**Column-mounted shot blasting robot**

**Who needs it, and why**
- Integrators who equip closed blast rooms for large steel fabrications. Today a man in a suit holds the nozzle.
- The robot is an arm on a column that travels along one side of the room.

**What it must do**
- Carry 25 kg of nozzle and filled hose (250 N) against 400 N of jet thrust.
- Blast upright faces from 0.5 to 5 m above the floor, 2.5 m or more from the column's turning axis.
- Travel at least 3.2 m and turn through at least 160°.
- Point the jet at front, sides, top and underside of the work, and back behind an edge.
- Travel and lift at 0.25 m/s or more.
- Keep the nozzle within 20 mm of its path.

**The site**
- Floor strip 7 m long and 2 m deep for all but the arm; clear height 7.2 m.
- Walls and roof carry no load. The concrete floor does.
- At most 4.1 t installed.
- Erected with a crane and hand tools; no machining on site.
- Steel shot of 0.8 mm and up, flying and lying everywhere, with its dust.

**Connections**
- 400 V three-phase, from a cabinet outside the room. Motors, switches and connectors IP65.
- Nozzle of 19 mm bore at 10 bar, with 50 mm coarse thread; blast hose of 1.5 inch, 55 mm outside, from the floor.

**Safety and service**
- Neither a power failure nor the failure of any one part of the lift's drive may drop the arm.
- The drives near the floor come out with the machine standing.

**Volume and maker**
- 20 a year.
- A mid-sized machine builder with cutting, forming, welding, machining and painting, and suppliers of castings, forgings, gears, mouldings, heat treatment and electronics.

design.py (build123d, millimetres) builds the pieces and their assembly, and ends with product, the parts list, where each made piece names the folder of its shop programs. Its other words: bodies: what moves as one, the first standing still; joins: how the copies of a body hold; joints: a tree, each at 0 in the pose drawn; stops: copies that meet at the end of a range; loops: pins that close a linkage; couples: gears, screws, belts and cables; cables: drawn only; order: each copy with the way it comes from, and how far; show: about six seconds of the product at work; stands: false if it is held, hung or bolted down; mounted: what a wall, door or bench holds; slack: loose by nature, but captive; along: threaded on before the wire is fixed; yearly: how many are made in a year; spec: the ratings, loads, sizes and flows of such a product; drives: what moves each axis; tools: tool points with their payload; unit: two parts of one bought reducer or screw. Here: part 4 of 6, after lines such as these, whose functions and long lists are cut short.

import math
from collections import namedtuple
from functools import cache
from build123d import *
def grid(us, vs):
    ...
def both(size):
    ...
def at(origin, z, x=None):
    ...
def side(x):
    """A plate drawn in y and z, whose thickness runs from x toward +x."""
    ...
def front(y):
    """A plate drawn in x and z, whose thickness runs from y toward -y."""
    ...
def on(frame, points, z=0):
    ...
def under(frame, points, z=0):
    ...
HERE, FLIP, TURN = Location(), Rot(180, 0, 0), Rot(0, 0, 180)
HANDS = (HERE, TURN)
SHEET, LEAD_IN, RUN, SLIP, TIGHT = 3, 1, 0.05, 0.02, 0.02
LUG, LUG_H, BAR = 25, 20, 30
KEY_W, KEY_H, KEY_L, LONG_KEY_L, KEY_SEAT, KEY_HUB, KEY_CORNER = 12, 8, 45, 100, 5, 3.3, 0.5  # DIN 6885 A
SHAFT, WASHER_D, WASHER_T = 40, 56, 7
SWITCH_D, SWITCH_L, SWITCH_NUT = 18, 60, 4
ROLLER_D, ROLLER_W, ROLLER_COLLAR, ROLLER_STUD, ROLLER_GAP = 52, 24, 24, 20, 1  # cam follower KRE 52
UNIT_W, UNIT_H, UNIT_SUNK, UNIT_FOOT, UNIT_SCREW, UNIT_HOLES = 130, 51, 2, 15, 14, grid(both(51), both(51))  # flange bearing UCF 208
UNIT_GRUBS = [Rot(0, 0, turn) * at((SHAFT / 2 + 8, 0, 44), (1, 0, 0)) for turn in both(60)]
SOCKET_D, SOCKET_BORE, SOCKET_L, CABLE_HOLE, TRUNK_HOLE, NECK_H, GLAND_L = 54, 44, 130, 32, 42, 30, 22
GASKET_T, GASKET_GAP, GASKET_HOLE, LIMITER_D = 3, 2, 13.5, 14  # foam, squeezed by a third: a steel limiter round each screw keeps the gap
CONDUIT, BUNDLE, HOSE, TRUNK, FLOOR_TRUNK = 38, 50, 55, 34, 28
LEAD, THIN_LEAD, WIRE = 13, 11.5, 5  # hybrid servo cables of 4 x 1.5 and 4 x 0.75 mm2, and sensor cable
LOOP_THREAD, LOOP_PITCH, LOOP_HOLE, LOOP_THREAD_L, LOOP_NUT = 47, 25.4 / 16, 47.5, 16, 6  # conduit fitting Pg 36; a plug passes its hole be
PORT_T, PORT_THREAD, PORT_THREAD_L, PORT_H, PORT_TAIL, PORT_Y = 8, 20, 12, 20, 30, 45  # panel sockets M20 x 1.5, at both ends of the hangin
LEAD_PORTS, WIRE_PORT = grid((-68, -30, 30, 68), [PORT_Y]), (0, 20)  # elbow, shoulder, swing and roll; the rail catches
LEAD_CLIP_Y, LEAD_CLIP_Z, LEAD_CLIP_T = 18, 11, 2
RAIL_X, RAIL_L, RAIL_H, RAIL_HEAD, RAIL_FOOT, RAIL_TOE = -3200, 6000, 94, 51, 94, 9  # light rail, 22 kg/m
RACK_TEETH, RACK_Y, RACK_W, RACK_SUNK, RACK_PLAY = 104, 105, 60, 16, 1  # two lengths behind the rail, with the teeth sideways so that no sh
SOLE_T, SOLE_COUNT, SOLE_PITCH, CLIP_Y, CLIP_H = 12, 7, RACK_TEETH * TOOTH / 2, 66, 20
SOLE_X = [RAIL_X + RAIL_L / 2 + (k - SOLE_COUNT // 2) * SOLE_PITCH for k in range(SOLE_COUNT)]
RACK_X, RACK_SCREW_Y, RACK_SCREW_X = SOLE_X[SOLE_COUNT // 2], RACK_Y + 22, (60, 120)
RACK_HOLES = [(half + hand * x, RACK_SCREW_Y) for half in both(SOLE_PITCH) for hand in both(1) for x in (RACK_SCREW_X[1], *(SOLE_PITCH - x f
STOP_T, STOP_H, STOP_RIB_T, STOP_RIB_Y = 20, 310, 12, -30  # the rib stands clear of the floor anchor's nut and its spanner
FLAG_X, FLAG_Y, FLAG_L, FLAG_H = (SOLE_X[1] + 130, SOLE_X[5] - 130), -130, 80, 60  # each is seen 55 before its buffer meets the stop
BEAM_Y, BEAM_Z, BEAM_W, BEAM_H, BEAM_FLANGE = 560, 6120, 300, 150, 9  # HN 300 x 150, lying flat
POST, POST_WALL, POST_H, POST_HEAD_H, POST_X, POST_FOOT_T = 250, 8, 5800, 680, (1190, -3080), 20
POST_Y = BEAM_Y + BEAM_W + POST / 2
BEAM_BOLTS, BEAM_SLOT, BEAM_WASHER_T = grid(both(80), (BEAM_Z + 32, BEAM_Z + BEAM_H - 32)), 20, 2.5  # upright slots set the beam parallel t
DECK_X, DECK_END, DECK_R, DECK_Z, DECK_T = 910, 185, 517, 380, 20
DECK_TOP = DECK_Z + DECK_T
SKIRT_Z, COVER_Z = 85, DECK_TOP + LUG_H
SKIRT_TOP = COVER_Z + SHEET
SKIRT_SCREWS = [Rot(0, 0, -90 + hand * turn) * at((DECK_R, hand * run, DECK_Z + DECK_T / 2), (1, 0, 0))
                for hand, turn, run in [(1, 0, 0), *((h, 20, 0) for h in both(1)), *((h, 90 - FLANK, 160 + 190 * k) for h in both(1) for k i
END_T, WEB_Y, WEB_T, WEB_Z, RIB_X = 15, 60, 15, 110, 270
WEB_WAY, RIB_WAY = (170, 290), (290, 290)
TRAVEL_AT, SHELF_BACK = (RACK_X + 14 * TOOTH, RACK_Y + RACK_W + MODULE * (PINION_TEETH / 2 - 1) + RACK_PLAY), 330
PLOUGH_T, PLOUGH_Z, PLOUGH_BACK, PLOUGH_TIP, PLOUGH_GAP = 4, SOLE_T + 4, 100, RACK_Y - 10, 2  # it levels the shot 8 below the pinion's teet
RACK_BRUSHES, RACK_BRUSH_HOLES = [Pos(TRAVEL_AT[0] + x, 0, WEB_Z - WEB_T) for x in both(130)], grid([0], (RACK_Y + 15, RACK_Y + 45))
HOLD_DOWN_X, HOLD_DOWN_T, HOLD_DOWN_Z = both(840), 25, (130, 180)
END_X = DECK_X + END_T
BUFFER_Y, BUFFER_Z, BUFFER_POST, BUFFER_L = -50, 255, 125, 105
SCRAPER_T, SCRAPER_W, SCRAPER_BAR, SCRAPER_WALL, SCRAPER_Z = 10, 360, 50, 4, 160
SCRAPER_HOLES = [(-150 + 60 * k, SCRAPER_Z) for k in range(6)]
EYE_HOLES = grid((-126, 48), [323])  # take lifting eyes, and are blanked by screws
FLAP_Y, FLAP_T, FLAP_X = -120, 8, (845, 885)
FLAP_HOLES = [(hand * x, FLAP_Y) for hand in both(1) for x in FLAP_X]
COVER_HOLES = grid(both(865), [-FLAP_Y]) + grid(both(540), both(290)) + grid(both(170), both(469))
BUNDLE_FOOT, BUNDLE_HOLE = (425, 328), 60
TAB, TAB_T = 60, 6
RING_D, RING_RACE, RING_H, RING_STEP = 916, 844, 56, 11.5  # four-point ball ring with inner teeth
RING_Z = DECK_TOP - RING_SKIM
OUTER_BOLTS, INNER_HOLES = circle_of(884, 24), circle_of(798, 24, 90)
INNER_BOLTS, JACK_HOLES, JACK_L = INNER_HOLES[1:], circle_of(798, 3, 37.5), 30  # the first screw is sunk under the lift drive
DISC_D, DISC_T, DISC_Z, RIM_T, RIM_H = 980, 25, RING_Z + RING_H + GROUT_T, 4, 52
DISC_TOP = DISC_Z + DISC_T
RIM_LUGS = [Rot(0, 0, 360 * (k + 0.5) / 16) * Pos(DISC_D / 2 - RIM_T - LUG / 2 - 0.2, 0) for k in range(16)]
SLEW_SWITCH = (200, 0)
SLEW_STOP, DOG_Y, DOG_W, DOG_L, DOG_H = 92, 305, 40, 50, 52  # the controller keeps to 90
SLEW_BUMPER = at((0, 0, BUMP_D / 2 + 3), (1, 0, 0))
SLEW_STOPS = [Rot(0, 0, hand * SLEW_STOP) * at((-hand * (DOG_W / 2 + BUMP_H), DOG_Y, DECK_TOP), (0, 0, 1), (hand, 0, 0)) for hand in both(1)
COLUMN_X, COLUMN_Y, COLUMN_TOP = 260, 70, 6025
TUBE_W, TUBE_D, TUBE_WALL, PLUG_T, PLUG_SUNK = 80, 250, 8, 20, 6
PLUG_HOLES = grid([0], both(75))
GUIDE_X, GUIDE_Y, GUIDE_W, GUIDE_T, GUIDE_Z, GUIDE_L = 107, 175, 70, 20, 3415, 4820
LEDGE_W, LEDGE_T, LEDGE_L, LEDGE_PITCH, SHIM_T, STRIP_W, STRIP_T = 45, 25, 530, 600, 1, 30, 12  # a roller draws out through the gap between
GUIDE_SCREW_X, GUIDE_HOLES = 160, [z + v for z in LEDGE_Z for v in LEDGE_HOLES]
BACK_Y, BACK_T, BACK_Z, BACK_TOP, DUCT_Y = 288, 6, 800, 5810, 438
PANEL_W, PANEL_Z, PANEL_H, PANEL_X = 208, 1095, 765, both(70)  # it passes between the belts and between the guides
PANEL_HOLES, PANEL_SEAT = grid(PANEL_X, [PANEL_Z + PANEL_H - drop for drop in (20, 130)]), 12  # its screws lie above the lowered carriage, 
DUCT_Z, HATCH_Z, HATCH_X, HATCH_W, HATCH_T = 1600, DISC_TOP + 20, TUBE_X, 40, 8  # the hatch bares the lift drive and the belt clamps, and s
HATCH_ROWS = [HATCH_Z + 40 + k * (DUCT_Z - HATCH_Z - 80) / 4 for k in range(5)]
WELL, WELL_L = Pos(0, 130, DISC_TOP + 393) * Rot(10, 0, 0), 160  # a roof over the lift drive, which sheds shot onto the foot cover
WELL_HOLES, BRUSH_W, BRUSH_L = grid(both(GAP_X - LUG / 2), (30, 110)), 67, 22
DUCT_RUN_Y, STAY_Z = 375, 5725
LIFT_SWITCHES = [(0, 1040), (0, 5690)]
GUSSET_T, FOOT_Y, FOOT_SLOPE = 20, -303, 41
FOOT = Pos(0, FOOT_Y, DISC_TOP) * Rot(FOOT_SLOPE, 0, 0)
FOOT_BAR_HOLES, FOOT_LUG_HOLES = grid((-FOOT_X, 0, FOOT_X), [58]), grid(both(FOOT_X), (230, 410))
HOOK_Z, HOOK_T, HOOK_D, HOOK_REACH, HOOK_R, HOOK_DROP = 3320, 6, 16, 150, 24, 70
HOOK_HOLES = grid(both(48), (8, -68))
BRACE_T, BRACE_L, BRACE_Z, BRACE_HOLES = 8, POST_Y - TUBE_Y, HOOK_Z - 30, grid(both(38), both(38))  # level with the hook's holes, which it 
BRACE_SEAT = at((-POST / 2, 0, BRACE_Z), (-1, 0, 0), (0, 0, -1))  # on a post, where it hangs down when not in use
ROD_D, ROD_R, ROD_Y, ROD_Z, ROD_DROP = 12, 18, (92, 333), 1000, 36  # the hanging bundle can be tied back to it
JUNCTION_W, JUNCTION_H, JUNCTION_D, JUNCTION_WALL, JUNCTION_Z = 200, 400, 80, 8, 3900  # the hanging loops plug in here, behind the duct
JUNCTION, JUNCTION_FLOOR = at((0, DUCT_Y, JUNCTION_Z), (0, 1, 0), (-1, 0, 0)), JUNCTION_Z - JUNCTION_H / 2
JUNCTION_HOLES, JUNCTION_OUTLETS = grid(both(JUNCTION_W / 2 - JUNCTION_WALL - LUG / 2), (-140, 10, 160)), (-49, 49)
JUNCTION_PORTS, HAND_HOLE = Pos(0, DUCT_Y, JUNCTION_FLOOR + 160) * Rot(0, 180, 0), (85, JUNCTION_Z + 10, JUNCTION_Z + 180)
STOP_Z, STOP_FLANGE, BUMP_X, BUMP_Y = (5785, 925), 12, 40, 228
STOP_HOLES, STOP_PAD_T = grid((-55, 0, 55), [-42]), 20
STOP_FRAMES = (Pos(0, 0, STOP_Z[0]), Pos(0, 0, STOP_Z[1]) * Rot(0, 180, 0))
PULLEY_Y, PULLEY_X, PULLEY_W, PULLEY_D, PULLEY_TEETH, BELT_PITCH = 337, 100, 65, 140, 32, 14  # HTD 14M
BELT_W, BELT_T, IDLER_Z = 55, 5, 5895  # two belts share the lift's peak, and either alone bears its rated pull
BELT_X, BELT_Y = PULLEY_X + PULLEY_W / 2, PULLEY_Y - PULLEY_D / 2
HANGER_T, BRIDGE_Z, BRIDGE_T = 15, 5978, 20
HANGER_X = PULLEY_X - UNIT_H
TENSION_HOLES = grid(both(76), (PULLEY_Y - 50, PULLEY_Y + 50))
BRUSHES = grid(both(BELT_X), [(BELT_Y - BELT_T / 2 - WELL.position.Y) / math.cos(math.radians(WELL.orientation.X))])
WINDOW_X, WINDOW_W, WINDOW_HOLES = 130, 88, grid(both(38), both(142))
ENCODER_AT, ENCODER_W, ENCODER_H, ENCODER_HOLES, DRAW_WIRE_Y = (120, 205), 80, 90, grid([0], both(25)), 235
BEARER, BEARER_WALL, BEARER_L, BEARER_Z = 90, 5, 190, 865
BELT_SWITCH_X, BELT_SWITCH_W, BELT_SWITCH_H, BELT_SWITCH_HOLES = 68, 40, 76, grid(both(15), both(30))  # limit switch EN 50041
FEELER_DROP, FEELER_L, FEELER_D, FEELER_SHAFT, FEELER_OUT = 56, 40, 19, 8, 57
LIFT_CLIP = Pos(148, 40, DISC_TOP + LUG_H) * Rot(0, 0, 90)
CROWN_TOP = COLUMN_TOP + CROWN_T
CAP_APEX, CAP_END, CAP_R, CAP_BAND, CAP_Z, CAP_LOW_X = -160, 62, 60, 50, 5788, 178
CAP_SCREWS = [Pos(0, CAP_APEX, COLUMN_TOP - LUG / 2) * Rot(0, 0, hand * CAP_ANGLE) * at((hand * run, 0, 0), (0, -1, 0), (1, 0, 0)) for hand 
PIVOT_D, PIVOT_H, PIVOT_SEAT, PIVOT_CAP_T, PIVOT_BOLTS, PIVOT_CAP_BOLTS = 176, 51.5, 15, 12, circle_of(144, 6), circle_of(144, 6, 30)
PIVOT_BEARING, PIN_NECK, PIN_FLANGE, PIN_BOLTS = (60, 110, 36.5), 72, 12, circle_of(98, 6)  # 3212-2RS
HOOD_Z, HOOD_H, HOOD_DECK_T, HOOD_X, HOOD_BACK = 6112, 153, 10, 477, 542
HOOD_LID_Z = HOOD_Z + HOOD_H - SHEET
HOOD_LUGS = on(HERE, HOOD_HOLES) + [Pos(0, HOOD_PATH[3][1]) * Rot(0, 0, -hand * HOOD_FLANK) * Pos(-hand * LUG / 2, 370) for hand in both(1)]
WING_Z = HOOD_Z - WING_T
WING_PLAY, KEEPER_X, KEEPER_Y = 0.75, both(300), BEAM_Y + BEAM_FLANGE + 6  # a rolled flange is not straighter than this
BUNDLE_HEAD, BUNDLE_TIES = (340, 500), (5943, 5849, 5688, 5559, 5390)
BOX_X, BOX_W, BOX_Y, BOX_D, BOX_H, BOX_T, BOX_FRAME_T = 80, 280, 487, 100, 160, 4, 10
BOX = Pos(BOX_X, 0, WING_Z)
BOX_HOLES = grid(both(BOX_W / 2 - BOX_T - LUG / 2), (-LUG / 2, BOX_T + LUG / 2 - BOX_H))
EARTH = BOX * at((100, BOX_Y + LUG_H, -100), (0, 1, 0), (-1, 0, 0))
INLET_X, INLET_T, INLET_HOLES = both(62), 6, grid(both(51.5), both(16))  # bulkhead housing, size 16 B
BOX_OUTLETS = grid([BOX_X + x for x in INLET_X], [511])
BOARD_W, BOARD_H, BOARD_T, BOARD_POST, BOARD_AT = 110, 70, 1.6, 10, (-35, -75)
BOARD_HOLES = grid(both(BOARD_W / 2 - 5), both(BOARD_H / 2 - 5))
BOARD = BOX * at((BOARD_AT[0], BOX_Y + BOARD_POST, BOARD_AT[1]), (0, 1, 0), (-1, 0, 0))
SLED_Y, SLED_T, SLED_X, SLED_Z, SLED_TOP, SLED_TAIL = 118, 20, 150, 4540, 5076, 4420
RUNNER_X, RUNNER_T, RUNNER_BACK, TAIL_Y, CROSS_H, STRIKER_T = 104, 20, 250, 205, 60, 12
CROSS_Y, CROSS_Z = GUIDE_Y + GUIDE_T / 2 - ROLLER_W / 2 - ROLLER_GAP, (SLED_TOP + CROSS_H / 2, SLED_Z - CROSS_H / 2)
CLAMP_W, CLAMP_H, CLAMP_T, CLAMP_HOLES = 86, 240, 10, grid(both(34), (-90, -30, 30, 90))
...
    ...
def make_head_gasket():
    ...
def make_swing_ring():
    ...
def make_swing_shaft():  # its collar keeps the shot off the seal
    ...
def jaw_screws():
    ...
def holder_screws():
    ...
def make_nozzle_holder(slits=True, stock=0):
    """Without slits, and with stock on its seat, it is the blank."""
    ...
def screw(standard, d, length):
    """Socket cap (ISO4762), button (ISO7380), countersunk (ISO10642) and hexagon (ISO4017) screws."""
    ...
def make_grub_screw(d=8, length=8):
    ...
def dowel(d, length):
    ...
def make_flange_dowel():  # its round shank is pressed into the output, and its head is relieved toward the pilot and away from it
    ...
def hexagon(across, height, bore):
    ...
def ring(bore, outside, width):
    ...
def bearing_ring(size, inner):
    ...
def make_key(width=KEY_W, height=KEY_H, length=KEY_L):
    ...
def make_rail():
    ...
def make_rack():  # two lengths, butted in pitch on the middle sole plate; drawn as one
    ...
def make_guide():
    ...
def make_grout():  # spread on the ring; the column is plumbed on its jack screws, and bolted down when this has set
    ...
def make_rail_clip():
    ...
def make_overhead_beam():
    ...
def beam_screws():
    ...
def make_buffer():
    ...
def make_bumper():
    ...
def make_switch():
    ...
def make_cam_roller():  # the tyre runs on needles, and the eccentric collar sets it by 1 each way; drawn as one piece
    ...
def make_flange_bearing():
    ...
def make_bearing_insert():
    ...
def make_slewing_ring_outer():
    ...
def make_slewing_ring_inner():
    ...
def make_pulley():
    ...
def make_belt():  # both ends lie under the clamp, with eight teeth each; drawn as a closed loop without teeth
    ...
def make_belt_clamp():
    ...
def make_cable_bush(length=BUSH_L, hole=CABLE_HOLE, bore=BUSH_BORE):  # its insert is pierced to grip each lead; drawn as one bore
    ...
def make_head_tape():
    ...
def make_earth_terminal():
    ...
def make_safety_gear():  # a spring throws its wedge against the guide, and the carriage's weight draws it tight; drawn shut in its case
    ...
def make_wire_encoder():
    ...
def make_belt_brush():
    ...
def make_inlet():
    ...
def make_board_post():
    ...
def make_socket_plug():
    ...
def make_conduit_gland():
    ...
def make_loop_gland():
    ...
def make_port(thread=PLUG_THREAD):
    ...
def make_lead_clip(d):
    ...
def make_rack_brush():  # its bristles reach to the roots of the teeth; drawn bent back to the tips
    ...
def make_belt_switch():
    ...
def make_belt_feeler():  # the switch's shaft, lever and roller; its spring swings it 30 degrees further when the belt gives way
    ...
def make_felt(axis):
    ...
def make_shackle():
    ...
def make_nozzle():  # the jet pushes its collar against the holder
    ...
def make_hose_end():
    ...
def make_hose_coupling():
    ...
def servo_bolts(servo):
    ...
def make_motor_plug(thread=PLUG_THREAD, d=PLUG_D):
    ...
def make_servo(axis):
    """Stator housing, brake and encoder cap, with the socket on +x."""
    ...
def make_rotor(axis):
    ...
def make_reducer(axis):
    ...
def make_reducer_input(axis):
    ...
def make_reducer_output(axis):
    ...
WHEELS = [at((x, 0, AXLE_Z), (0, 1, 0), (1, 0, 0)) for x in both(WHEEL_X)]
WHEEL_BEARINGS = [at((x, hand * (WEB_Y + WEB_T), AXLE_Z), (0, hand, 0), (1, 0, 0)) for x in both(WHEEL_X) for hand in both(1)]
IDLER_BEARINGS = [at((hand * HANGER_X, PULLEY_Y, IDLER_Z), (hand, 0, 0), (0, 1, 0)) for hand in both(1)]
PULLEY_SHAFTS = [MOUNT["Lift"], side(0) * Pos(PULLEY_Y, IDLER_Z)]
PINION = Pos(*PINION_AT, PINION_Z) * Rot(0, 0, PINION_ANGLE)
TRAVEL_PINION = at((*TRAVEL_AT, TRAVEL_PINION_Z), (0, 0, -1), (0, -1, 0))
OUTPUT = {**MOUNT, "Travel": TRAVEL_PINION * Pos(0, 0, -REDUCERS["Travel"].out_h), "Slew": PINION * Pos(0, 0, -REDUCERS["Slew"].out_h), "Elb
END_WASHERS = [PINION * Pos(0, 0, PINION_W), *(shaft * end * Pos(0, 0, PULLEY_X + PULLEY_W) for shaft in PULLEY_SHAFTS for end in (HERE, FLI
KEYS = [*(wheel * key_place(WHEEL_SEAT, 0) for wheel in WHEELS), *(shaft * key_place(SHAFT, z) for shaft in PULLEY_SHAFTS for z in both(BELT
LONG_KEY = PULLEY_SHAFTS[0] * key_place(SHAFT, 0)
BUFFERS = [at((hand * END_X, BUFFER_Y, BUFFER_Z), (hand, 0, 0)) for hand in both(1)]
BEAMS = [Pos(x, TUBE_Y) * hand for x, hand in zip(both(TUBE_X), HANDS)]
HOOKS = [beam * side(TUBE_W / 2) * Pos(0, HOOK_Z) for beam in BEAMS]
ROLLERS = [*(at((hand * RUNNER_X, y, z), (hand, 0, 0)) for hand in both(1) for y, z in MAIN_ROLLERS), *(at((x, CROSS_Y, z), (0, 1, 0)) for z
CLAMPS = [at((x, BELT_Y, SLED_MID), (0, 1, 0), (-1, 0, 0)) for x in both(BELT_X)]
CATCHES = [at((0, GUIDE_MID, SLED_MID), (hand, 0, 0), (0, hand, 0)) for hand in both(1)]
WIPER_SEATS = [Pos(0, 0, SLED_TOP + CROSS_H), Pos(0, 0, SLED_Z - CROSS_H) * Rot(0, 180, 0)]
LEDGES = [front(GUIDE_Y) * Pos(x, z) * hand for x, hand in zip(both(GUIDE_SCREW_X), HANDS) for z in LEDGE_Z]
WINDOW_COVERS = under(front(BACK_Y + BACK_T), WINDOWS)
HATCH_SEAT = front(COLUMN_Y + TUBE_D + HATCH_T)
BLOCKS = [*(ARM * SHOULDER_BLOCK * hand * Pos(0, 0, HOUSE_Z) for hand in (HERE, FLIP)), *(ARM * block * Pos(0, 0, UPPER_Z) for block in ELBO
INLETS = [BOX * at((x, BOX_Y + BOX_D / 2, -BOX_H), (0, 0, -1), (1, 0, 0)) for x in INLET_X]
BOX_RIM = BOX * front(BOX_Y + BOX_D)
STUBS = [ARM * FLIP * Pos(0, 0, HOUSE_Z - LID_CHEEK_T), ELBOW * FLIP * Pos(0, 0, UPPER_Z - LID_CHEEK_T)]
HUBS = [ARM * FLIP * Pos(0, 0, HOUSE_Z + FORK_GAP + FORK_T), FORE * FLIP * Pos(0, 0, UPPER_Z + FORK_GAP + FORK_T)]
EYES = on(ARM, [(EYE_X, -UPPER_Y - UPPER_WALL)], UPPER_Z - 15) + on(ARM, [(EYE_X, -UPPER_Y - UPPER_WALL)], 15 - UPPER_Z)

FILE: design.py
NECKS = [ARM * Pos(*ROOT_CABLE) * hand * Pos(0, 0, UPPER_Z + FORK_T) * TURN for hand in (HERE, FLIP)]
LYING = at((0, 0, SOCKET_D / 2), (1, 0, 0), (0, 0, -1))  # a socket lies on a face, with its mouth toward +x
SOCKETS = [*(neck * Pos(0, 0, NECK_H) * LYING for neck in NECKS), FORE * FLIP * Pos(*FORE_CABLE, FORE_Z + FORE_PAD_T + FORK_T) * TURN * LYING]
MOUTHS = [*(socket * Pos(0, 0, SOCKET_L / 2) for socket in SOCKETS + [SOCKETS[1] * FLIP]), *(at((hand * WEDGE_X, WEDGE_INLET_Y, WEDGE_OUTLET_Z), (hand, 0, 0), (0, 0, 1)) for hand in (-1, 1))]
PLUGS = [socket * FLIP * Pos(0, 0, SOCKET_L / 2) for socket in SOCKETS[::2]]
LOOP_ENDS = [*(at((hand * WEDGE_X, WEDGE_INLET_Y, HORN_Z), (hand, 0, 0), (0, 0, 1)) for hand in (-1, 1)), *(at((x, DUCT_Y + PORT_Y, JUNCTION_FLOOR), (0, 0, -1), (0, -1, 0)) for x in JUNCTION_OUTLETS)]
LOOP_NUTS = [end * FLIP * Pos(0, 0, wall) * Rot(0, 0, 30) for end, wall in zip(LOOP_ENDS, (WEDGE_T, WEDGE_T, JUNCTION_WALL, JUNCTION_WALL))]
PORTS, WIRE_PORTS = ([place for shelf in (WEDGE_PORTS, JUNCTION_PORTS) for place in on(shelf, points)] for points in (LEAD_PORTS[::-1], [WIRE_PORT]))
LEAD_CLIPS = (LIFT_CLIP, SWING_CLIP)
BELT_SWITCHES = [at((x, BACK_Y + BACK_T + BEARER, BEARER_Z), (0, 1, 0), (-1, 0, 0)) for x in both(BELT_SWITCH_X)]
FEELER_Y = BACK_Y + BACK_T + BEARER + BELT_SWITCH_W / 2
FEELER_RISE = PULLEY_Y + PULLEY_D / 2 + BELT_T + FEELER_D / 2 - FEELER_Y  # the roller bears on the back of the belt's return strand
FEELERS = [at((hand * BELT_SWITCH_X, FEELER_Y, BEARER_Z - FEELER_DROP), (hand, 0, 0), (0, FEELER_RISE, -math.sqrt(FEELER_L ** 2 - FEELER_RISE ** 2))) for hand in both(1)]
SHIELDS = {axis: MOUNT[axis] * Pos(0, 0, REDUCERS[axis].pilot_h) for axis in ("Shoulder", "Elbow")}
BUSHES = {"Cable bush": [FORE * Pos(*FORE_CABLE, -FORE_IN_Z), *(at((WEB_WAY[0], y, WEB_WAY[1]), (0, 1, 0)) for y in (-WEB_Y, WEB_Y + WEB_T)), front(SLED_Y - SLED_T) * Pos(0, SLED_CABLE_Z)],
          "Trunk bush": [*on(HERE, BOX_OUTLETS, HOOD_Z + HOOD_DECK_T), side(RIB_X + WEB_T / 2) * Pos(*RIB_WAY), Pos(0, DUCT_RUN_Y, STAY_Z + TAB_T)],
          "Liner": [Pos(0, 0, HOOD_Z + HOOD_DECK_T + PIN_FLANGE), Pos(0, 0, DISC_TOP)],  # these don't grip, so that the slew twists a long run of cable
          "Long bush": [ARM * Pos(*ROOT_CABLE, UPPER_Z) * FLIP], "Bundle bush": [Pos(*BUNDLE_FOOT, DECK_TOP), Pos(*BUNDLE_HEAD, HOOD_Z + HOOD_DECK_T)]}
SOCKET_WALL = (SOCKET_D - SOCKET_BORE) / 2
GRUBS = [unit * grub for unit in WHEEL_BEARINGS + IDLER_BEARINGS for grub in UNIT_GRUBS]
SWITCHES = [Pos(0, FLAG_Y, SOLE_T + FLAG_H + 5), Pos(*SLEW_SWITCH, DISC_Z - LUG_H - 4) * FLIP, *(at((x, RUNNER_BACK + 5, z), (0, 1, 0)) for x, z in LIFT_SWITCHES)]
SWITCH_NUTS = [Pos(0, FLAG_Y, WEB_Z + TAB_T), Pos(*SLEW_SWITCH, DECK_Z - SWITCH_NUT), *on(front(BACK_Y), LIFT_SWITCHES)]
HEAD_BASE, FORE_LID = FORE * front(HEAD_FLOOR), FORE * front(-FORE_IN_Y)
SWING_RING = SWING * Pos(0, 0, SWING_WEB)
LIMITERS = under(BOX_RIM, BOX_HOLES) + under(FORE_LID, FORE_LID_HOLES) + under(HEAD_BASE, HEAD_HOLES)

# Cap screws are of class 12.9, the others 10.9 or 8.8. All but the tension and jack screws go in with medium threadlocker, which also seals open threads.
CAP, BUTTON, SUNK, HEXAGON = "ISO4762", "ISO7380", "ISO10642", "ISO4017"
SCREWS = {
    "Clip screw": (CAP, 10, 30, on(HERE, grid(SOLE_X, both(CLIP_Y)), SOLE_T + CLIP_H)),
    "Rack screw": (CAP, 12, 55, on(Pos(RACK_X, 0), RACK_HOLES, SOLE_T + RACK_W - RACK_SUNK)),
    "Beam screw": (HEXAGON, 12, 35, [place * Pos(0, 0, BEAM_WASHER_T) for place in beam_screws()]),
    "Brace screw": (CAP, 8, 25, on(Pos(POST_X[0], POST_Y) * BRACE_SEAT, BRACE_HOLES, BRACE_T) + on(Pos(POST_X[1], POST_Y) * BRACE_SEAT, BRACE_HOLES)),  # four hold the brace on its post; the four for the column shut the far post's holes
    "Ring screw": (CAP, 16, 55, under(HERE, OUTER_BOLTS, DECK_Z)),
    "Slew drive screw": (CAP, 12, 30, under(MOUNT["Slew"], REDUCERS["Slew"].bolts, -REDUCERS["Slew"].flange_t)),
    "Travel drive screw": (CAP, 12, 30, under(MOUNT["Travel"], REDUCERS["Travel"].bolts, -REDUCERS["Travel"].flange_t)),
    "Plough screw": (CAP, 8, 16, [place * Pos(0, 0, PLOUGH_T) for place in plough_screws()]),
    "Brush screw": (CAP, 6, 25, [place for brush in RACK_BRUSHES for place in on(brush, RACK_BRUSH_HOLES, WEB_T)]),
    "Hold-down screw": (CAP, 10, 40, on(front(-WEB_Y - WEB_T), grid(HOLD_DOWN_X, HOLD_DOWN_Z), HOLD_DOWN_T)),
    "Blanking screw": (CAP, 12, 16, [place for hand in HANDS for place in on(hand * side(END_X), EYE_HOLES)]),
    "Bearing screw": (CAP, UNIT_SCREW, 30, [place for unit in WHEEL_BEARINGS + IDLER_BEARINGS for place in on(unit, UNIT_HOLES, UNIT_FOOT)]),
    "End screw": (SUNK, 8, 20, [washer * Pos(0, 0, WASHER_T) for washer in END_WASHERS]),
    "Deck cover screw": (BUTTON, 8, 16, on(HERE, COVER_HOLES, SKIRT_TOP)),
    "Flap screw": (CAP, 8, 25, on(HERE, FLAP_HOLES, SKIRT_TOP + FLAP_T)),
    "Skirt screw": (CAP, 8, 16, [hand * place * Pos(0, 0, SHEET) for hand in HANDS for place in SKIRT_SCREWS]),
    "Scraper screw": (CAP, 8, 25, [place for hand in HANDS for place in on(hand * side(END_X), SCRAPER_HOLES, SCRAPER_T + SCRAPER_WALL)]),
    "Disc screw": (CAP, 16, 55, on(HERE, INNER_BOLTS, DISC_TOP)),
    "Sunk disc screw": (SUNK, 16, 55, on(HERE, INNER_HOLES[:1], DISC_TOP)),
    "Rim screw": (CAP, 8, 40, [Pos(0, 0, DISC_TOP) * lug for lug in RIM_LUGS]),
    "Junction screw": (BUTTON, 8, 16, on(JUNCTION, JUNCTION_HOLES, JUNCTION_D + SHEET)),
    "Belt switch screw": (CAP, 5, 50, [place for switch in BELT_SWITCHES for place in on(switch, BELT_SWITCH_HOLES, BELT_SWITCH_W)]),
    "Lead clip screw": (BUTTON, 8, 16, [clip * Pos(0, 0, LEAD_CLIP_T) for clip in LEAD_CLIPS]),
    "Lift drive screw": (CAP, 12, 35, on(Pos(0, PULLEY_Y), [(v, u) for u, v in LIFT_BOLTS], DISC_TOP + LIFT_FOOT_T)),
    "Guide screw": (CAP, 12, 55, on(front(GUIDE_Y), grid(both(GUIDE_SCREW_X), GUIDE_HOLES), STRIP_T)),
    "Panel screw": (BUTTON, 6, 10, on(front(BACK_Y), PANEL_HOLES, SHEET)),
    "Hatch screw": (BUTTON, 6, 10, under(HATCH_SEAT, grid(both(HATCH_X), HATCH_ROWS), -SHEET)),
    "Window screw": (BUTTON, 6, 8, [place for cover in WINDOW_COVERS for place in on(cover, WINDOW_HOLES, SHEET)]),
    "Well screw": (BUTTON, 8, 16, on(WELL, WELL_HOLES, SHEET)),
    "Foot screw": (CAP, 8, 20, on(FOOT, FOOT_BAR_HOLES + FOOT_LUG_HOLES, SHEET)),
    "Hook screw": (CAP, 8, 16, [place for hook in HOOKS for place in on(hook, HOOK_HOLES, HOOK_T)]),
    "Stop screw": (CAP, 10, 35, [place for stop in STOP_FRAMES for place in on(stop * front(BACK_Y), STOP_HOLES, STOP_FLANGE)]),
    "Crown screw": (CAP, 16, 45, [place for beam in BEAMS for place in on(beam, PLUG_HOLES, CROWN_TOP)]),
    "Tension screw": (HEXAGON, 12, 100, under(HERE, TENSION_HOLES, BRIDGE_Z)),  # tight in the bridge; a spanner reaches their nuts on the crown
    "Encoder screw": (CAP, 6, 30, on(Pos(*ENCODER_AT), ENCODER_HOLES, CROWN_TOP)),
    "Pivot screw": (CAP, 10, 35, under(HERE, PIVOT_BOLTS, COLUMN_TOP)),
    "Pivot cap screw": (SUNK, 6, 25, on(HERE, PIVOT_CAP_BOLTS, CROWN_TOP + PIVOT_H + PIVOT_CAP_T)),
    "Cap screw": (CAP, 8, 20, CAP_SCREWS),
    "Pin screw": (CAP, 8, 20, on(HERE, PIN_BOLTS, HOOD_Z + HOOD_DECK_T + PIN_FLANGE)),
    "Hood screw": (BUTTON, 8, 16, [Pos(0, 0, HOOD_Z + HOOD_H) * lug for lug in HOOD_LUGS]),
    "Box screw": (BUTTON, 8, 16, under(BOX_RIM, BOX_HOLES, -GASKET_GAP - SHEET)),
    "Earth screw": (CAP, 8, 16, [EARTH * Pos(0, 0, 1)]),
    "Inlet screw": (CAP, 4, 10, [place for inlet in INLETS for place in on(inlet, INLET_HOLES, INLET_T)]),
    "Board screw": (CAP, 3, 8, on(BOARD, BOARD_HOLES, BOARD_T)),
    "Belt screw": (BUTTON, 8, 25, [place for clamp in CLAMPS for place in on(clamp, CLAMP_HOLES, CLAMP_T)]),
    "Catch screw": (CAP, 12, 40, [place for catch in CATCHES for place in on(catch, CATCH_HOLES, RUNNER_X)]),
    "Wiper screw": (CAP, 6, 16, [seat * Pos(hand * x, y, WIPER_T + WIPER_PLATE_T) for seat in WIPER_SEATS for hand in both(1) for x, y in WIPER_HOLES]),
    "Wedge screw": (CAP, 8, 20, on(WEDGE_LID, WEDGE_HOLES, LID_T)),
    "Shoulder drive screw": (CAP, 10, 25, on(ARM, REDUCERS["Shoulder"].bolts, HOUSE_Z - 10.5)),
    "Cheek screw": (SUNK, 12, 30, [ARM * place * Pos(0, 0, -HOUSE_Z) * FLIP for place in cheek_screws()]),
    "Shoulder cover screw": (CAP, 8, 16, [ARM * place for place in bar_screws(HOUSE_BARS[:2] + HOUSE_BARS[3:5])]),
    "Shoulder stop screw": (CAP, 10, 30, on(ARM, PAD_HOLES, HOUSE_Z + BLOCK_T) + under(ARM, PAD_HOLES, -HOUSE_Z - BLOCK_T)),
    "Block screw": (CAP, BLOCK_SCREW, 35, [place for block in BLOCKS for place in on(block, BLOCK_HOLES, BLOCK_T)]),
    "Stub screw": (CAP, 6, 16, [place for stub in STUBS for place in under(stub, STUB_BOLTS, -STUB_FLANGE)]),
    "Hub screw": (CAP, 6, 45, [place for hub in HUBS for place in on(hub, HUB_BOLTS, HUB_H)]),
    "Centre screw": (CAP, 12, 25, [hub * Pos(0, 0, HUB_FLOAT + HUB_BEARING[2] + HUB_WASHER_T) for hub in HUBS]),
    "Shoulder flange screw": (CAP, 16, 45, on(ARM, REDUCERS["Shoulder"].out_bolts, HOUSE_Z + FORK_GAP + FORK_T)),
    "Root screw": (CAP, 16, 35, [place for hand in (HERE, FLIP) for place in on(ARM * hand, ROOT_HOLES, UPPER_Z + FORK_T)]),
    "Elbow drive screw": (CAP, 8, 20, on(ELBOW, REDUCERS["Elbow"].bolts, UPPER_Z - 8.5)),
    "Elbow lid screw": (SUNK, 8, 25, under(ARM, ELBOW_LID_HOLES, -UPPER_Z)),
    "Drain screw": (CAP, 8, 10, [ARM * place for place in drain_screws()]),
    "Shackle pin": (CAP, 8, 25, [eye * Pos(0, -EYE_L, EYE_T / 2 + 8) for eye in EYES]),
    "Elbow flange screw": (CAP, 12, 35, on(FORE, REDUCERS["Elbow"].out_bolts, UPPER_Z + FORK_GAP + FORK_T)),
    "Fork screw": (CAP, 12, 45, [place for hand in (HERE, FLIP) for place in on(FORE * hand, FORE_HOLES, FORE_Z + FORE_PAD_T + FORK_T)]),
    "Forearm lid screw": (BUTTON, 8, 16, on(FORE_LID, FORE_LID_HOLES, FORE_WALL)),
    "Nose screw": (BUTTON, 8, 16, on(NOSE, NOSE_HOLES, SEAT_SKIM)),
    "Roll drive screw": (CAP, 6, 25, on(MOUNT["Roll"], REDUCERS["Roll"].bolts, ROLL_SEAT - 6.5)),
    "Roll ring screw": (CAP, 6, 55, on(NOSE, ROLL_RING_BOLTS, ROLL_RING_H - 6.5)),
    "Head screw": (CAP, 8, 90, on(NOSE, REDUCERS["Roll"].out_bolts, ROLL_GAP + HEAD_BACK_T)),
    "Swing ring screw": (CAP, 5, 35, on(SWING_RING, REDUCERS["Swing"].bolts, SWING_RING_H)),
    "Head cover screw": (BUTTON, 8, 25, on(HEAD_BASE, HEAD_HOLES, HEAD_BASE_T)),
    "Holder screw": (CAP, 6, 55, [HOLDER * place for place in holder_screws()]),
    "Jaw screw": (CAP, 8, 25, [HOLDER * place for place in jaw_screws()]),
    **{f"{axis} motor screw": (CAP, servo.screw, 20, under(MOTOR[axis], servo_bolts(servo), -SERVO_FLANGE)) for axis, servo in SERVOS.items()},
}


def each(piece, places):
    return [place * piece for place in places]


def screws(name):
    *size, places = SCREWS[name]
    return each(screw(*size), places)


if __name__ == "__main__":
    lug, cross = make_lug(), at((0, 0, -LUG / 2), (1, 0, 0), (0, 1, 0))
    assembly = Compound(children=[
        *each(make_sole_plate(), on(HERE, grid(SOLE_X, [0]))),  # Sole plate
        Pos(RAIL_X, 0, SOLE_T) * make_rail(),  # Rail-1
        *each(make_rail_clip(), [Pos(x, 0, SOLE_T) * hand for x in SOLE_X for hand in HANDS]),  # Rail clip
        Pos(RACK_X, 0, SOLE_T) * make_rack(),  # Rack-1
        *each(make_end_stop(), [side(x) * Pos(BUFFER_Y, SOLE_T) for x in (RAIL_X - STOP_T, RAIL_X + RAIL_L)]),  # End stop
        *each(make_stop_rib(), [Pos(x, STOP_RIB_Y, SOLE_T) * hand * front(STOP_RIB_T / 2) for x, hand in ((RAIL_X - STOP_T, TURN), (RAIL_X + RAIL_L + STOP_T, HERE))]),  # Stop rib
        *each(make_travel_flag(), on(HERE, grid(FLAG_X, [FLAG_Y]), SOLE_T)),  # Travel flag

        *each(make_post_foot(), on(HERE, grid(POST_X, [POST_Y]))),  # Post foot
        *each(make_post(), on(HERE, grid(POST_X, [POST_Y]))),  # Post
        *each(make_post_head(), on(HERE, grid(POST_X, [POST_Y]))),  # Post head
        Pos(POST_X[0], POST_Y) * BRACE_SEAT * make_brace(),  # Brace-1
        HERE * make_overhead_beam(),  # Overhead beam-1
        *each(ring(13, 24, BEAM_WASHER_T), beam_screws()),  # Beam washer
        *each(hexagon(18, 10.8, 12), [place * FLIP * Pos(0, 0, BEAM_FLANGE + POST_WALL) for place in beam_screws()]),  # Beam nut
        Pos(0, 0, DECK_Z) * make_deck(),  # Deck-1
        *each(make_web(), [hand * front(-WEB_Y) for hand in HANDS]),  # Web
        *each(make_deck_rib(), [hand * side(x) for hand in HANDS for x in both(RIB_X)]),  # Deck rib
        Pos(0, 0, WEB_Z - WEB_T) * make_shelf(),  # Shelf-1
        Pos(TRAVEL_AT[0], 0) * make_plough(),  # Plough-1
        *each(make_rack_brush(), RACK_BRUSHES),  # Rack brush
        *each(make_hold_down(), [side(x) for x in HOLD_DOWN_X]),  # Hold-down
        *each(make_slew_stop(), SLEW_STOPS),  # Slew stop
        *each(make_bumper(), [stop * SLEW_BUMPER for stop in SLEW_STOPS]),  # Slew bumper
        *each(make_end_plate(), [hand * side(DECK_X) for hand in HANDS]),  # End plate
        *each(make_buffer_post(), BUFFERS),  # Buffer post
        *each(make_buffer(), [place * Pos(0, 0, BUFFER_POST) for place in BUFFERS]),  # Buffer
        *each(lug, on(HERE, COVER_HOLES + FLAP_HOLES, COVER_Z)),  # Deck lug
        Pos(0, 0, WEB_Z) * make_switch_tab(),  # Switch tab-1
        *each(make_switch(), SWITCHES),  # Switch
        *each(hexagon(24, SWITCH_NUT, SWITCH_D), SWITCH_NUTS),  # Switch nut
        Pos(0, 0, COVER_Z) * make_front_deck_cover(),  # Front deck cover-1
        Pos(0, 0, COVER_Z) * make_rear_deck_cover(),  # Rear deck cover-1
        *each(make_skirt(), HANDS),  # Skirt
        *each(make_end_flap(), [Pos(0, FLAP_Y, SKIRT_TOP) * hand * front(0) for hand in HANDS]),  # End flap
        *each(make_scraper(), [hand * side(END_X) for hand in HANDS]),  # Scraper
        *each(make_scraper_bar(), [hand * at((END_X + SCRAPER_T + SCRAPER_BAR / 2, 0, SCRAPER_Z), (0, 1, 0), (1, 0, 0)) for hand in HANDS]),  # Scraper bar
        *each(make_wheel(), WHEELS),  # Wheel
        *each(make_axle(), WHEELS),  # Idle axle
        *each(make_flange_bearing(), WHEEL_BEARINGS + IDLER_BEARINGS),  # Flange bearing
        *each(make_bearing_insert(), WHEEL_BEARINGS + IDLER_BEARINGS),  # Bearing insert
        *each(make_grub_screw(), GRUBS),  # Grub screw
        *each(make_key(), KEYS),  # Key
        LONG_KEY * make_key(length=LONG_KEY_L),  # Long key-1
        *each(make_end_washer(), END_WASHERS),  # End washer
        Pos(0, 0, RING_Z) * make_slewing_ring_outer(),  # Slewing ring outer-1
        Pos(0, 0, RING_Z) * make_slewing_ring_inner(),  # Slewing ring inner-1
        PINION * make_pinion(),  # Slew pinion-1
        TRAVEL_PINION * make_pinion(),  # Travel pinion-1
        Pos(0, 0, RING_Z + RING_H) * make_grout(),  # Grout-1
        *each(make_grub_screw(12, JACK_L), on(HERE, JACK_HOLES, RING_Z + RING_H + JACK_L)),  # Jack screw
        Pos(0, 0, DISC_Z) * make_disc(),  # Disc-1
        Pos(0, 0, DISC_TOP) * make_disc_rim(),  # Disc rim-1
        *each(lug, [Pos(0, 0, DISC_Z) * place for place in RIM_LUGS]),  # Rim lug
        Pos(*SLEW_SWITCH, DISC_Z) * lug,  # Slew flag-1
        Pos(0, DOG_Y, DISC_Z) * make_slew_dog(),  # Slew dog-1
        *each(make_column_beam(), BEAMS),  # Column beam
        *each(make_beam_plug(), [beam * Pos(0, 0, COLUMN_TOP - PLUG_SUNK - PLUG_T) for beam in BEAMS]),  # Beam plug
        *each(make_ledge(), [place * Pos(0, 0, -GUIDE_T - SHIM_T - LEDGE_T) for place in LEDGES]),  # Ledge
        *each(make_guide_shim(), [place * Pos(0, 0, -GUIDE_T - SHIM_T) for place in LEDGES]),  # Guide shim
        *each(make_guide_strip(), LEDGES),  # Guide strip
        *each(make_guide(), [Pos(x, GUIDE_MID, GUIDE_Z) * hand for x, hand in zip(both(GUIDE_X), HANDS)]),  # Guide
        front(BACK_Y + BACK_T) * make_column_back(),  # Column back-1
        *each(make_window_cover(), WINDOW_COVERS),  # Window cover
        HERE * make_duct(),  # Duct-1
        JUNCTION * make_junction_wall(),  # Junction wall-1
        JUNCTION_PORTS * make_port_shelf(),  # Junction shelf-1
        *each(lug, on(JUNCTION, JUNCTION_HOLES, JUNCTION_D)),  # Junction lug
        JUNCTION * Pos(0, 0, JUNCTION_D) * make_junction_lid(),  # Junction lid-1
        side(0) * Pos(BACK_Y + BACK_T + BEARER / 2, BEARER_Z) * make_switch_bearer(),  # Switch bearer-1
        *each(make_belt_switch(), BELT_SWITCHES),  # Belt switch
        *each(make_belt_feeler(), FEELERS),  # Belt feeler
        *each(make_hatch_strip(), on(HATCH_SEAT, grid(both(HATCH_X), [0]))),  # Hatch strip
        HERE * make_hatch(),  # Hatch-1
        *each(make_stop_pad(), [stop * front(BACK_Y + BACK_T + STOP_PAD_T) for stop in STOP_FRAMES]),  # Stop pad
        Pos(0, 0, STAY_Z) * make_cable_stay(),  # Cable stay-1
        *each(make_gusset(), [side(x) * Pos(0, DISC_TOP) for x in (COLUMN_X - GUSSET_T, -COLUMN_X)]),  # Gusset
        FOOT * Pos(0, FOOT_BAR_HOLES[0][1]) * cross * make_foot_bar(),  # Foot bar-1
        *each(lug, on(FOOT, FOOT_LUG_HOLES)),  # Foot lug
        FOOT * make_foot_cover(),  # Foot cover-1
        *each(lug, on(WELL, WELL_HOLES)),  # Well lug
        WELL * make_well_roof(),  # Well roof-1
        *each(make_belt_brush(), on(WELL, BRUSHES, SHEET)),  # Belt brush
        front(BACK_Y) * make_low_panel(),  # Low panel-1
        *each(make_panel_clip(), [side(x) * Pos(0, PANEL_Z) for x in PANEL_X]),  # Panel clip
        *each(make_hook_plate(), HOOKS),  # Hook plate
        *each(make_hook(), [place * Pos(0, 0, HOOK_T) for place in HOOKS]),  # Hook
        front(ROD_Y[1]) * Pos(COLUMN_X + ROD_D / 2, ROD_Z) * make_tie_rod(),  # Tie rod-1
        STOP_FRAMES[0] * make_stop_bracket(),  # Top stop bracket-1
        STOP_FRAMES[1] * make_stop_bracket(),  # Low stop bracket-1
        *each(make_bumper(), [place for stop in STOP_FRAMES for place in under(stop, grid(both(BUMP_X), [BUMP_Y]))]),  # Lift bumper
        *each(make_pulley_shaft(), PULLEY_SHAFTS),  # Pulley shaft
        *each(make_pulley_sleeve(), [PULLEY_SHAFTS[0], PULLEY_SHAFTS[0] * FLIP]),  # Pulley sleeve
        PULLEY_SHAFTS[1] * make_idler_sleeve(),  # Idler sleeve-1
        *each(make_pulley(), [shaft * Pos(0, 0, z) for shaft in PULLEY_SHAFTS for z in both(BELT_X)]),  # Pulley
        *each(make_belt(), [side(x) * Pos(PULLEY_Y, (LIFT_Z + IDLER_Z) / 2) for x in both(BELT_X)]),  # Belt
        *each(make_idler_hanger(), [place * Pos(0, 0, -HANGER_T) for place in (side(HANGER_X) * Pos(PULLEY_Y, IDLER_Z), side(HANGER_T - HANGER_X) * Pos(PULLEY_Y, IDLER_Z))]),  # Idler hanger
        Pos(0, 0, BRIDGE_Z) * make_idler_bridge(),  # Idler bridge-1
        *each(hexagon(18, 10.8, 12), on(HERE, TENSION_HOLES, CROWN_TOP)),  # Tension nut
        *each(hexagon(18, 6, 12), on(HERE, TENSION_HOLES, CROWN_TOP + 10.8)),  # Lock nut
        Pos(0, 0, COLUMN_TOP) * make_crown(),  # Crown-1
        Pos(*ENCODER_AT, COLUMN_TOP) * make_wire_encoder(),  # Wire encoder-1
        *each(lug, [place * Pos(0, 0, -SHEET) for place in CAP_SCREWS]),  # Cap lug
        HERE * make_cap_band(),  # Cap band-1
        HERE * make_cap_shell(),  # Cap shell-1
        Pos(0, 0, CAP_Z - SHEET) * make_cap_floor(),  # Cap floor-1
        Pos(0, 0, CROWN_TOP) * make_pivot_housing(),  # Pivot housing-1
        Pos(0, 0, CROWN_TOP + PIVOT_SEAT) * bearing_ring(PIVOT_BEARING, False),  # Pivot bearing outer-1
        Pos(0, 0, CROWN_TOP + PIVOT_SEAT) * bearing_ring(PIVOT_BEARING, True),  # Pivot bearing inner-1
        Pos(0, 0, CROWN_TOP + PIVOT_H) * make_pivot_cap(),  # Pivot cap-1
        Pos(0, 0, HOOD_Z + HOOD_DECK_T) * make_pivot_pin(),  # Pivot pin-1
        Pos(0, 0, HOOD_Z) * make_hood_deck(),  # Hood deck-1
        Pos(0, 0, HOOD_Z) * make_hood_wall(),  # Hood wall-1
        front(HOOD_BACK + SHEET) * Pos(0, HOOD_Z) * make_hood_back(),  # Hood back-1
        *each(lug, [Pos(0, 0, HOOD_LID_Z) * place for place in HOOD_LUGS]),  # Hood lug
        Pos(0, 0, HOOD_LID_Z) * make_hood_lid(),  # Hood lid-1
        Pos(0, 0, WING_Z) * make_wing(),  # Wing-1
        *each(make_keeper(), on(HERE, grid(KEEPER_X, [KEEPER_Y]), HOOD_Z)),  # Keeper
        front(BUNDLE_HEAD[1] - BUNDLE / 2 - 1) * Pos(BUNDLE_HEAD[0], WING_Z) * make_bundle_bracket(),  # Bundle bracket-1
        BOX_RIM * make_box_wall(),  # Box wall-1
        BOX * front(BOX_Y) * make_box_front(),  # Box front-1
        BOX_RIM * make_box_frame(),  # Box frame-1
        EARTH * lug,  # Earth lug-1
        EARTH * make_earth_terminal(),  # Earth terminal-1
        BOX_RIM * Pos(0, 0, -GASKET_GAP) * make_box_gasket(),  # Box gasket-1
        *each(ring(8.4, LIMITER_D, GASKET_GAP), LIMITERS),  # Limiter
        BOX_RIM * Pos(0, 0, -GASKET_GAP - SHEET) * make_box_lid(),  # Box lid-1
        *each(make_inlet(), INLETS),  # Inlet
        *each(make_board_post(), on(BOARD, BOARD_HOLES, -BOARD_POST)),  # Board post
        BOARD * make_switch_board(),  # Switch board-1
        *each(make_cam_roller(), ROLLERS),  # Cam roller
        *each(hexagon(30, 18, ROLLER_STUD), [place * FLIP * Pos(0, 0, RUNNER_T) for place in ROLLERS]),  # Roller nut
        front(SLED_Y) * make_sled_plate(),  # Sled plate-1
        *each(make_runner(), [side(RUNNER_X - RUNNER_T), side(-RUNNER_X)]),  # Runner
        *each(make_cross_plate(), [front(CROSS_Y) * Pos(0, z) * hand for z, hand in zip(CROSS_Z, HANDS)]),  # Cross plate
        *each(make_wiper(), [seat * Pos(0, 0, WIPER_T / 2) * Rot(0, turn, 0) for seat in WIPER_SEATS for turn in (0, 180)]),  # Wiper
        *each(make_wiper_plate(), [seat * Pos(0, 0, WIPER_T + WIPER_PLATE_T / 2) * Rot(0, turn, 0) for seat in WIPER_SEATS for turn in (0, 180)]),  # Wiper plate
        *each(make_striker(), [Pos(0, TAIL_Y, z) for z in (SLED_TOP - STRIKER_T, SLED_TAIL)]),  # Striker
        side(0) * make_striker_post(),  # Striker post-1
        *each(make_lift_flag(), on(front(RUNNER_BACK), grid([0], (SLED_TOP - STRIKER_T - LIFT_FLAG_L, SLED_TAIL + STRIKER_T)))),  # Lift flag
        *each(make_belt_anchor(), [place * Pos(0, 0, RUNNER_BACK - BELT_Y) for place in CLAMPS]),  # Belt anchor
        *each(make_belt_clamp(), CLAMPS),  # Belt clamp
        *each(make_safety_gear(), CATCHES),  # Rail catch
        *each(make_wedge_side(), [side(-WEDGE_X), side(WEDGE_X - WEDGE_T)]),  # Wedge side
        Pos(0, 0, SLED_TOP) * make_wedge_roof(),  # Wedge roof-1
        Pos(0, *WEDGE_HEEL) * Rot(math.degrees(math.atan2(SLED_Z + 10 - WEDGE_HEEL[1], SLED_Y - SLED_T - WEDGE_HEEL[0])), 0, 0) * make_wedge_floor(),  # Wedge floor-1
        *each(make_wedge_bar(), [WEDGE_LID * Pos(0, row) * cross for row in WEDGE_ROWS]),  # Wedge bar
        *each(lug, on(WEDGE_LID, WEDGE_LUGS[::-1])),  # Wedge lug
        WEDGE_LID * make_wedge_lid(),  # Wedge lid-1
        *each(make_horn(), [Pos(0, HORN_Y, HORN_Z) * hand * front(0) for hand in (TURN, HERE)]),  # Horn
        front(GUARD_Y) * make_guard(),  # Guard-1
        *each(make_socket_neck(), NECKS),  # Socket neck
        *each(make_conduit_socket(), SOCKETS),  # Conduit socket
        *each(make_conduit_gland(), MOUTHS),  # Conduit gland
        *each(make_loop_gland(), LOOP_ENDS),  # Loop gland
        *each(hexagon(55, LOOP_NUT, LOOP_THREAD), LOOP_NUTS),  # Loop nut
        WEDGE_PORTS * make_port_shelf(),  # Wedge shelf-1
        *each(make_port(), PORTS),  # Lead socket
        *each(make_motor_plug(), [port * Pos(0, 0, PORT_H) for port in PORTS]),  # Lead plug
        *each(make_port(WIRE_PLUG_THREAD), WIRE_PORTS),  # Wire socket
        *each(make_motor_plug(WIRE_PLUG_THREAD, WIRE_PLUG_D), [port * Pos(0, 0, PORT_H) for port in WIRE_PORTS]),  # Wire plug
        LIFT_CLIP * lug,  # Lift clip lug-1
        LIFT_CLIP * make_lead_clip(LEAD),  # Lift clip-1
        SWING_CLIP * lug,  # Swing clip lug-1
        SWING_CLIP * make_lead_clip(THIN_LEAD),  # Swing clip-1
        *each(make_cable_bush(), BUSHES["Cable bush"]),  # Cable bush
        *each(make_cable_bush(hole=TRUNK_HOLE, bore=TRUNK), BUSHES["Trunk bush"]),  # Trunk bush
        *each(make_cable_bush(hole=TRUNK_HOLE, bore=TRUNK + 4), BUSHES["Liner"]),  # Liner
        *each(make_cable_bush(FORK_T + NECK_H + SOCKET_WALL), BUSHES["Long bush"]),  # Long bush
        *each(make_cable_bush(hole=BUNDLE_HOLE, bore=BUNDLE), BUSHES["Bundle bush"]),  # Bundle bush
        *each(make_socket_plug(), PLUGS),  # Socket plug
        ARM * side(HOUSE_BACK - FLANGE_T) * make_shoulder_flange(),  # Shoulder flange-1
        ARM * Pos(0, 0, HOUSE_Z - CHEEK_T) * make_drive_cheek(),  # Drive cheek-1
        SHIELDS["Shoulder"] * make_felt("Shoulder"),  # Shoulder felt-1
        SHIELDS["Shoulder"] * make_shoulder_shield(),  # Shoulder shield-1
        ARM * Pos(0, 0, -HOUSE_Z) * make_lid_cheek(),  # Lid cheek-1
        *each(make_house_bar(), [ARM * bar * Pos(0, 0, (LID_CHEEK_T - CHEEK_T) / 2) for bar in HOUSE_BARS]),  # House bar
        *each(make_cheek_block(), [ARM * block * Pos(0, 0, LID_CHEEK_T - HOUSE_Z) for block in CHEEK_BLOCKS]),  # Cheek block

        *each(dowel(DOWEL_D, DOWEL_L), [ARM * block * Pos(*CHEEK_DOWEL, -HOUSE_Z) for block in CHEEK_BLOCKS] + on(ARM, ELBOW_DOWELS, -UPPER_Z)),  # Lid dowel
        *each(make_flange_dowel(), [OUTPUT[axis] * Pos(*point, REDUCERS[axis].out_h + FORK_T - FLANGE_DOWEL_L) for axis, point in FLANGE_DOWELS.items()]),  # Flange dowel
        ARM * make_shoulder_roof(),  # Shoulder roof-1
        ARM * make_shoulder_chin(),  # Shoulder chin-1
        *each(make_shoulder_stop(), [ARM * Pos(0, 0, z) for z in (HOUSE_Z, -HOUSE_Z - BLOCK_T)]),  # Shoulder stop
        *each(make_stop_block(), BLOCKS),  # Stop block
        *each(make_stub_axle(), STUBS),  # Stub axle
        *each(bearing_ring(HUB_BEARING, True), [hub * Pos(0, 0, HUB_FLOAT) for hub in HUBS]),  # Hub bearing inner
        *each(bearing_ring(HUB_BEARING, False), [hub * Pos(0, 0, HUB_FLOAT) for hub in HUBS]),  # Hub bearing outer
        *each(make_fork_hub(), HUBS),  # Fork hub
        *each(make_hub_washer(), [hub * Pos(0, 0, HUB_FLOAT + HUB_BEARING[2]) for hub in HUBS]),  # Hub washer
        ARM * make_shoulder_drive_fork(),  # Shoulder drive fork-1
        ARM * FLIP * make_shoulder_idle_fork(),  # Shoulder idle fork-1
        ARM * make_upper_arm_wrap(),  # Upper arm wrap-1
        ARM * front(-UPPER_Y) * make_upper_arm_floor(),  # Upper arm floor-1
        *each(make_root_plate(), [ARM * Pos(0, 0, z) for z in (UPPER_Z - ROOT_T, -UPPER_Z)]),  # Root plate
        ARM * side(UPPER_START) * make_upper_arm_back(),  # Upper arm back-1
        ARM * Pos(0, 0, UPPER_Z - SEAT_T) * make_elbow_seat(),  # Elbow seat-1
        SHIELDS["Elbow"] * make_felt("Elbow"),  # Elbow felt-1
        SHIELDS["Elbow"] * make_elbow_shield(),  # Elbow shield-1
        *each(lug, under(ARM, ELBOW_LID_HOLES, LID_CHEEK_T - UPPER_Z)),  # Elbow lug
        *each(make_dowel_lug(), under(ARM, ELBOW_DOWELS, LID_CHEEK_T - UPPER_Z)),  # Dowel lug
        ARM * Pos(0, 0, -UPPER_Z) * make_elbow_lid(),  # Elbow lid-1
        *each(make_hose_eye(), EYES),  # Hose eye
        *each(make_shackle(), [eye * Pos(0, -EYE_L) for eye in EYES]),  # Shackle
        FORE * Pos(0, 0, FORE_Z + FORE_PAD_T) * make_elbow_drive_fork(),  # Elbow drive fork-1
        FORE * FLIP * Pos(0, 0, FORE_Z + FORE_PAD_T) * make_elbow_idle_fork(),  # Elbow idle fork-1
        FORE * make_forearm_channel(),  # Forearm channel-1
        *each(make_forearm_pad(), [FORE * hand * Pos(0, 0, FORE_Z) for hand in (HERE, FLIP)]),  # Forearm pad
        *each(make_forearm_post(), on(FORE, FORE_HOLES)),  # Forearm post
        *each(make_forearm_bar(), on(FORE, grid(FORE_BARS, [LUG / 2 - FORE_RIM]))),  # Forearm bar
        FORE * side(FORE_START) * make_forearm_back(),  # Forearm back-1
        NOSE * Pos(0, 0, SEAT_SKIM - NOSE_T) * make_forearm_nose(),  # Forearm nose-1
        FORE_LID * Pos(0, 0, -GASKET_T) * make_forearm_gasket(),  # Forearm gasket-1
        FORE_LID * make_forearm_lid(),  # Forearm lid-1
        NOSE * Pos(0, 0, -ROLL_RECESS) * bearing_ring(ROLL_BEARING, False),  # Roll bearing outer-1
        NOSE * Pos(0, 0, -ROLL_RECESS) * bearing_ring(ROLL_BEARING, True),  # Roll bearing inner-1
        NOSE * Pos(0, 0, -ROLL_RECESS - ROLL_SHIM_T) * make_roll_shim(),  # Roll shim-1
        NOSE * make_roll_hub(),  # Roll hub-1
        NOSE * make_roll_ring(),  # Roll ring-1
        NOSE * Pos(0, 0, ROLL_RING_H - ROLL_SEAL[2]) * ring(*ROLL_SEAL),  # Roll seal-1
        HEAD_BASE * make_head_base(),  # Head base-1
        FORE * side(HEAD_START) * make_head_back(),  # Head back-1
        NOSE * Pos(0, 0, ROLL_GAP) * make_roll_flinger(),  # Roll flinger-1
        *each(make_head_rib(), [FORE * Pos(HEAD_START + HEAD_BACK_T, HEAD_FLOOR, z) for z in HEAD_RIB_Z]),  # Head rib
        HEAD_BASE * Pos(0, 0, -GASKET_T) * make_head_gasket(),  # Head gasket-1
        FORE * side(HEAD_START) * make_head_tape(),  # Head tape-1
        FORE * make_head_wrap(),  # Head wrap-1
        *each(make_head_side(), [FORE * Pos(0, 0, z) for z in (FORE_IN_Z, -FORE_Z)]),  # Head side
        *each(lug, on(HEAD_BASE, HEAD_HOLES, -GASKET_GAP)),  # Head lug
        SWING_RING * make_swing_ring(),  # Swing ring-1
        SWING_RING * Pos(0, 0, SWING_SEAT - SWING_SEAL[2]) * ring(*SWING_SEAL),  # Swing seal-1
        SWING * Pos(0, 0, REDUCERS["Swing"].out_h) * make_swing_shaft(),  # Swing shaft-1
        SWING * Pos(*SWING_DOWEL, REDUCERS["Swing"].out_h - 5) * dowel(SWING_DOWEL_D, SWING_DOWEL_L),  # Swing dowel-1
        HOLDER * make_nozzle_holder(),  # Nozzle holder-1
        NOZZLE * make_nozzle(),  # Nozzle-1
        NOZZLE * make_hose_end(),  # Hose end-1
        Pos(*COUPLING_AT) * make_hose_coupling(),  # Hose coupling-1
        MOTOR["Travel"] * make_servo("Travel"),  # Travel motor-1
        MOTOR["Travel"] * make_rotor("Travel"),  # Travel rotor-1
        MOUNT["Travel"] * make_reducer("Travel"),  # Travel reducer-1
        MOTOR["Travel"] * make_reducer_input("Travel"),  # Travel input-1
        OUTPUT["Travel"] * make_reducer_output("Travel"),  # Travel output-1
        MOTOR["Slew"] * make_servo("Slew"),  # Slew motor-1
        MOTOR["Slew"] * make_rotor("Slew"),  # Slew rotor-1
        MOUNT["Slew"] * make_reducer("Slew"),  # Slew reducer-1
        MOTOR["Slew"] * make_reducer_input("Slew"),  # Slew input-1
        OUTPUT["Slew"] * make_reducer_output("Slew"),  # Slew output-1
        MOTOR["Lift"] * make_servo("Lift"),  # Lift motor-1
        MOTOR["Lift"] * make_rotor("Lift"),  # Lift rotor-1
        MOUNT["Lift"] * make_reducer("Lift"),  # Lift reducer-1
        MOTOR["Lift"] * make_reducer_input("Lift"),  # Lift input-1
        OUTPUT["Lift"] * make_reducer_output("Lift"),  # Lift output-1
        MOTOR["Shoulder"] * make_servo("Shoulder"),  # Shoulder motor-1
        MOTOR["Shoulder"] * make_rotor("Shoulder"),  # Shoulder rotor-1
        MOUNT["Shoulder"] * make_reducer("Shoulder"),  # Shoulder reducer-1
        MOTOR["Shoulder"] * make_reducer_input("Shoulder"),  # Shoulder input-1
        OUTPUT["Shoulder"] * make_reducer_output("Shoulder"),  # Shoulder output-1
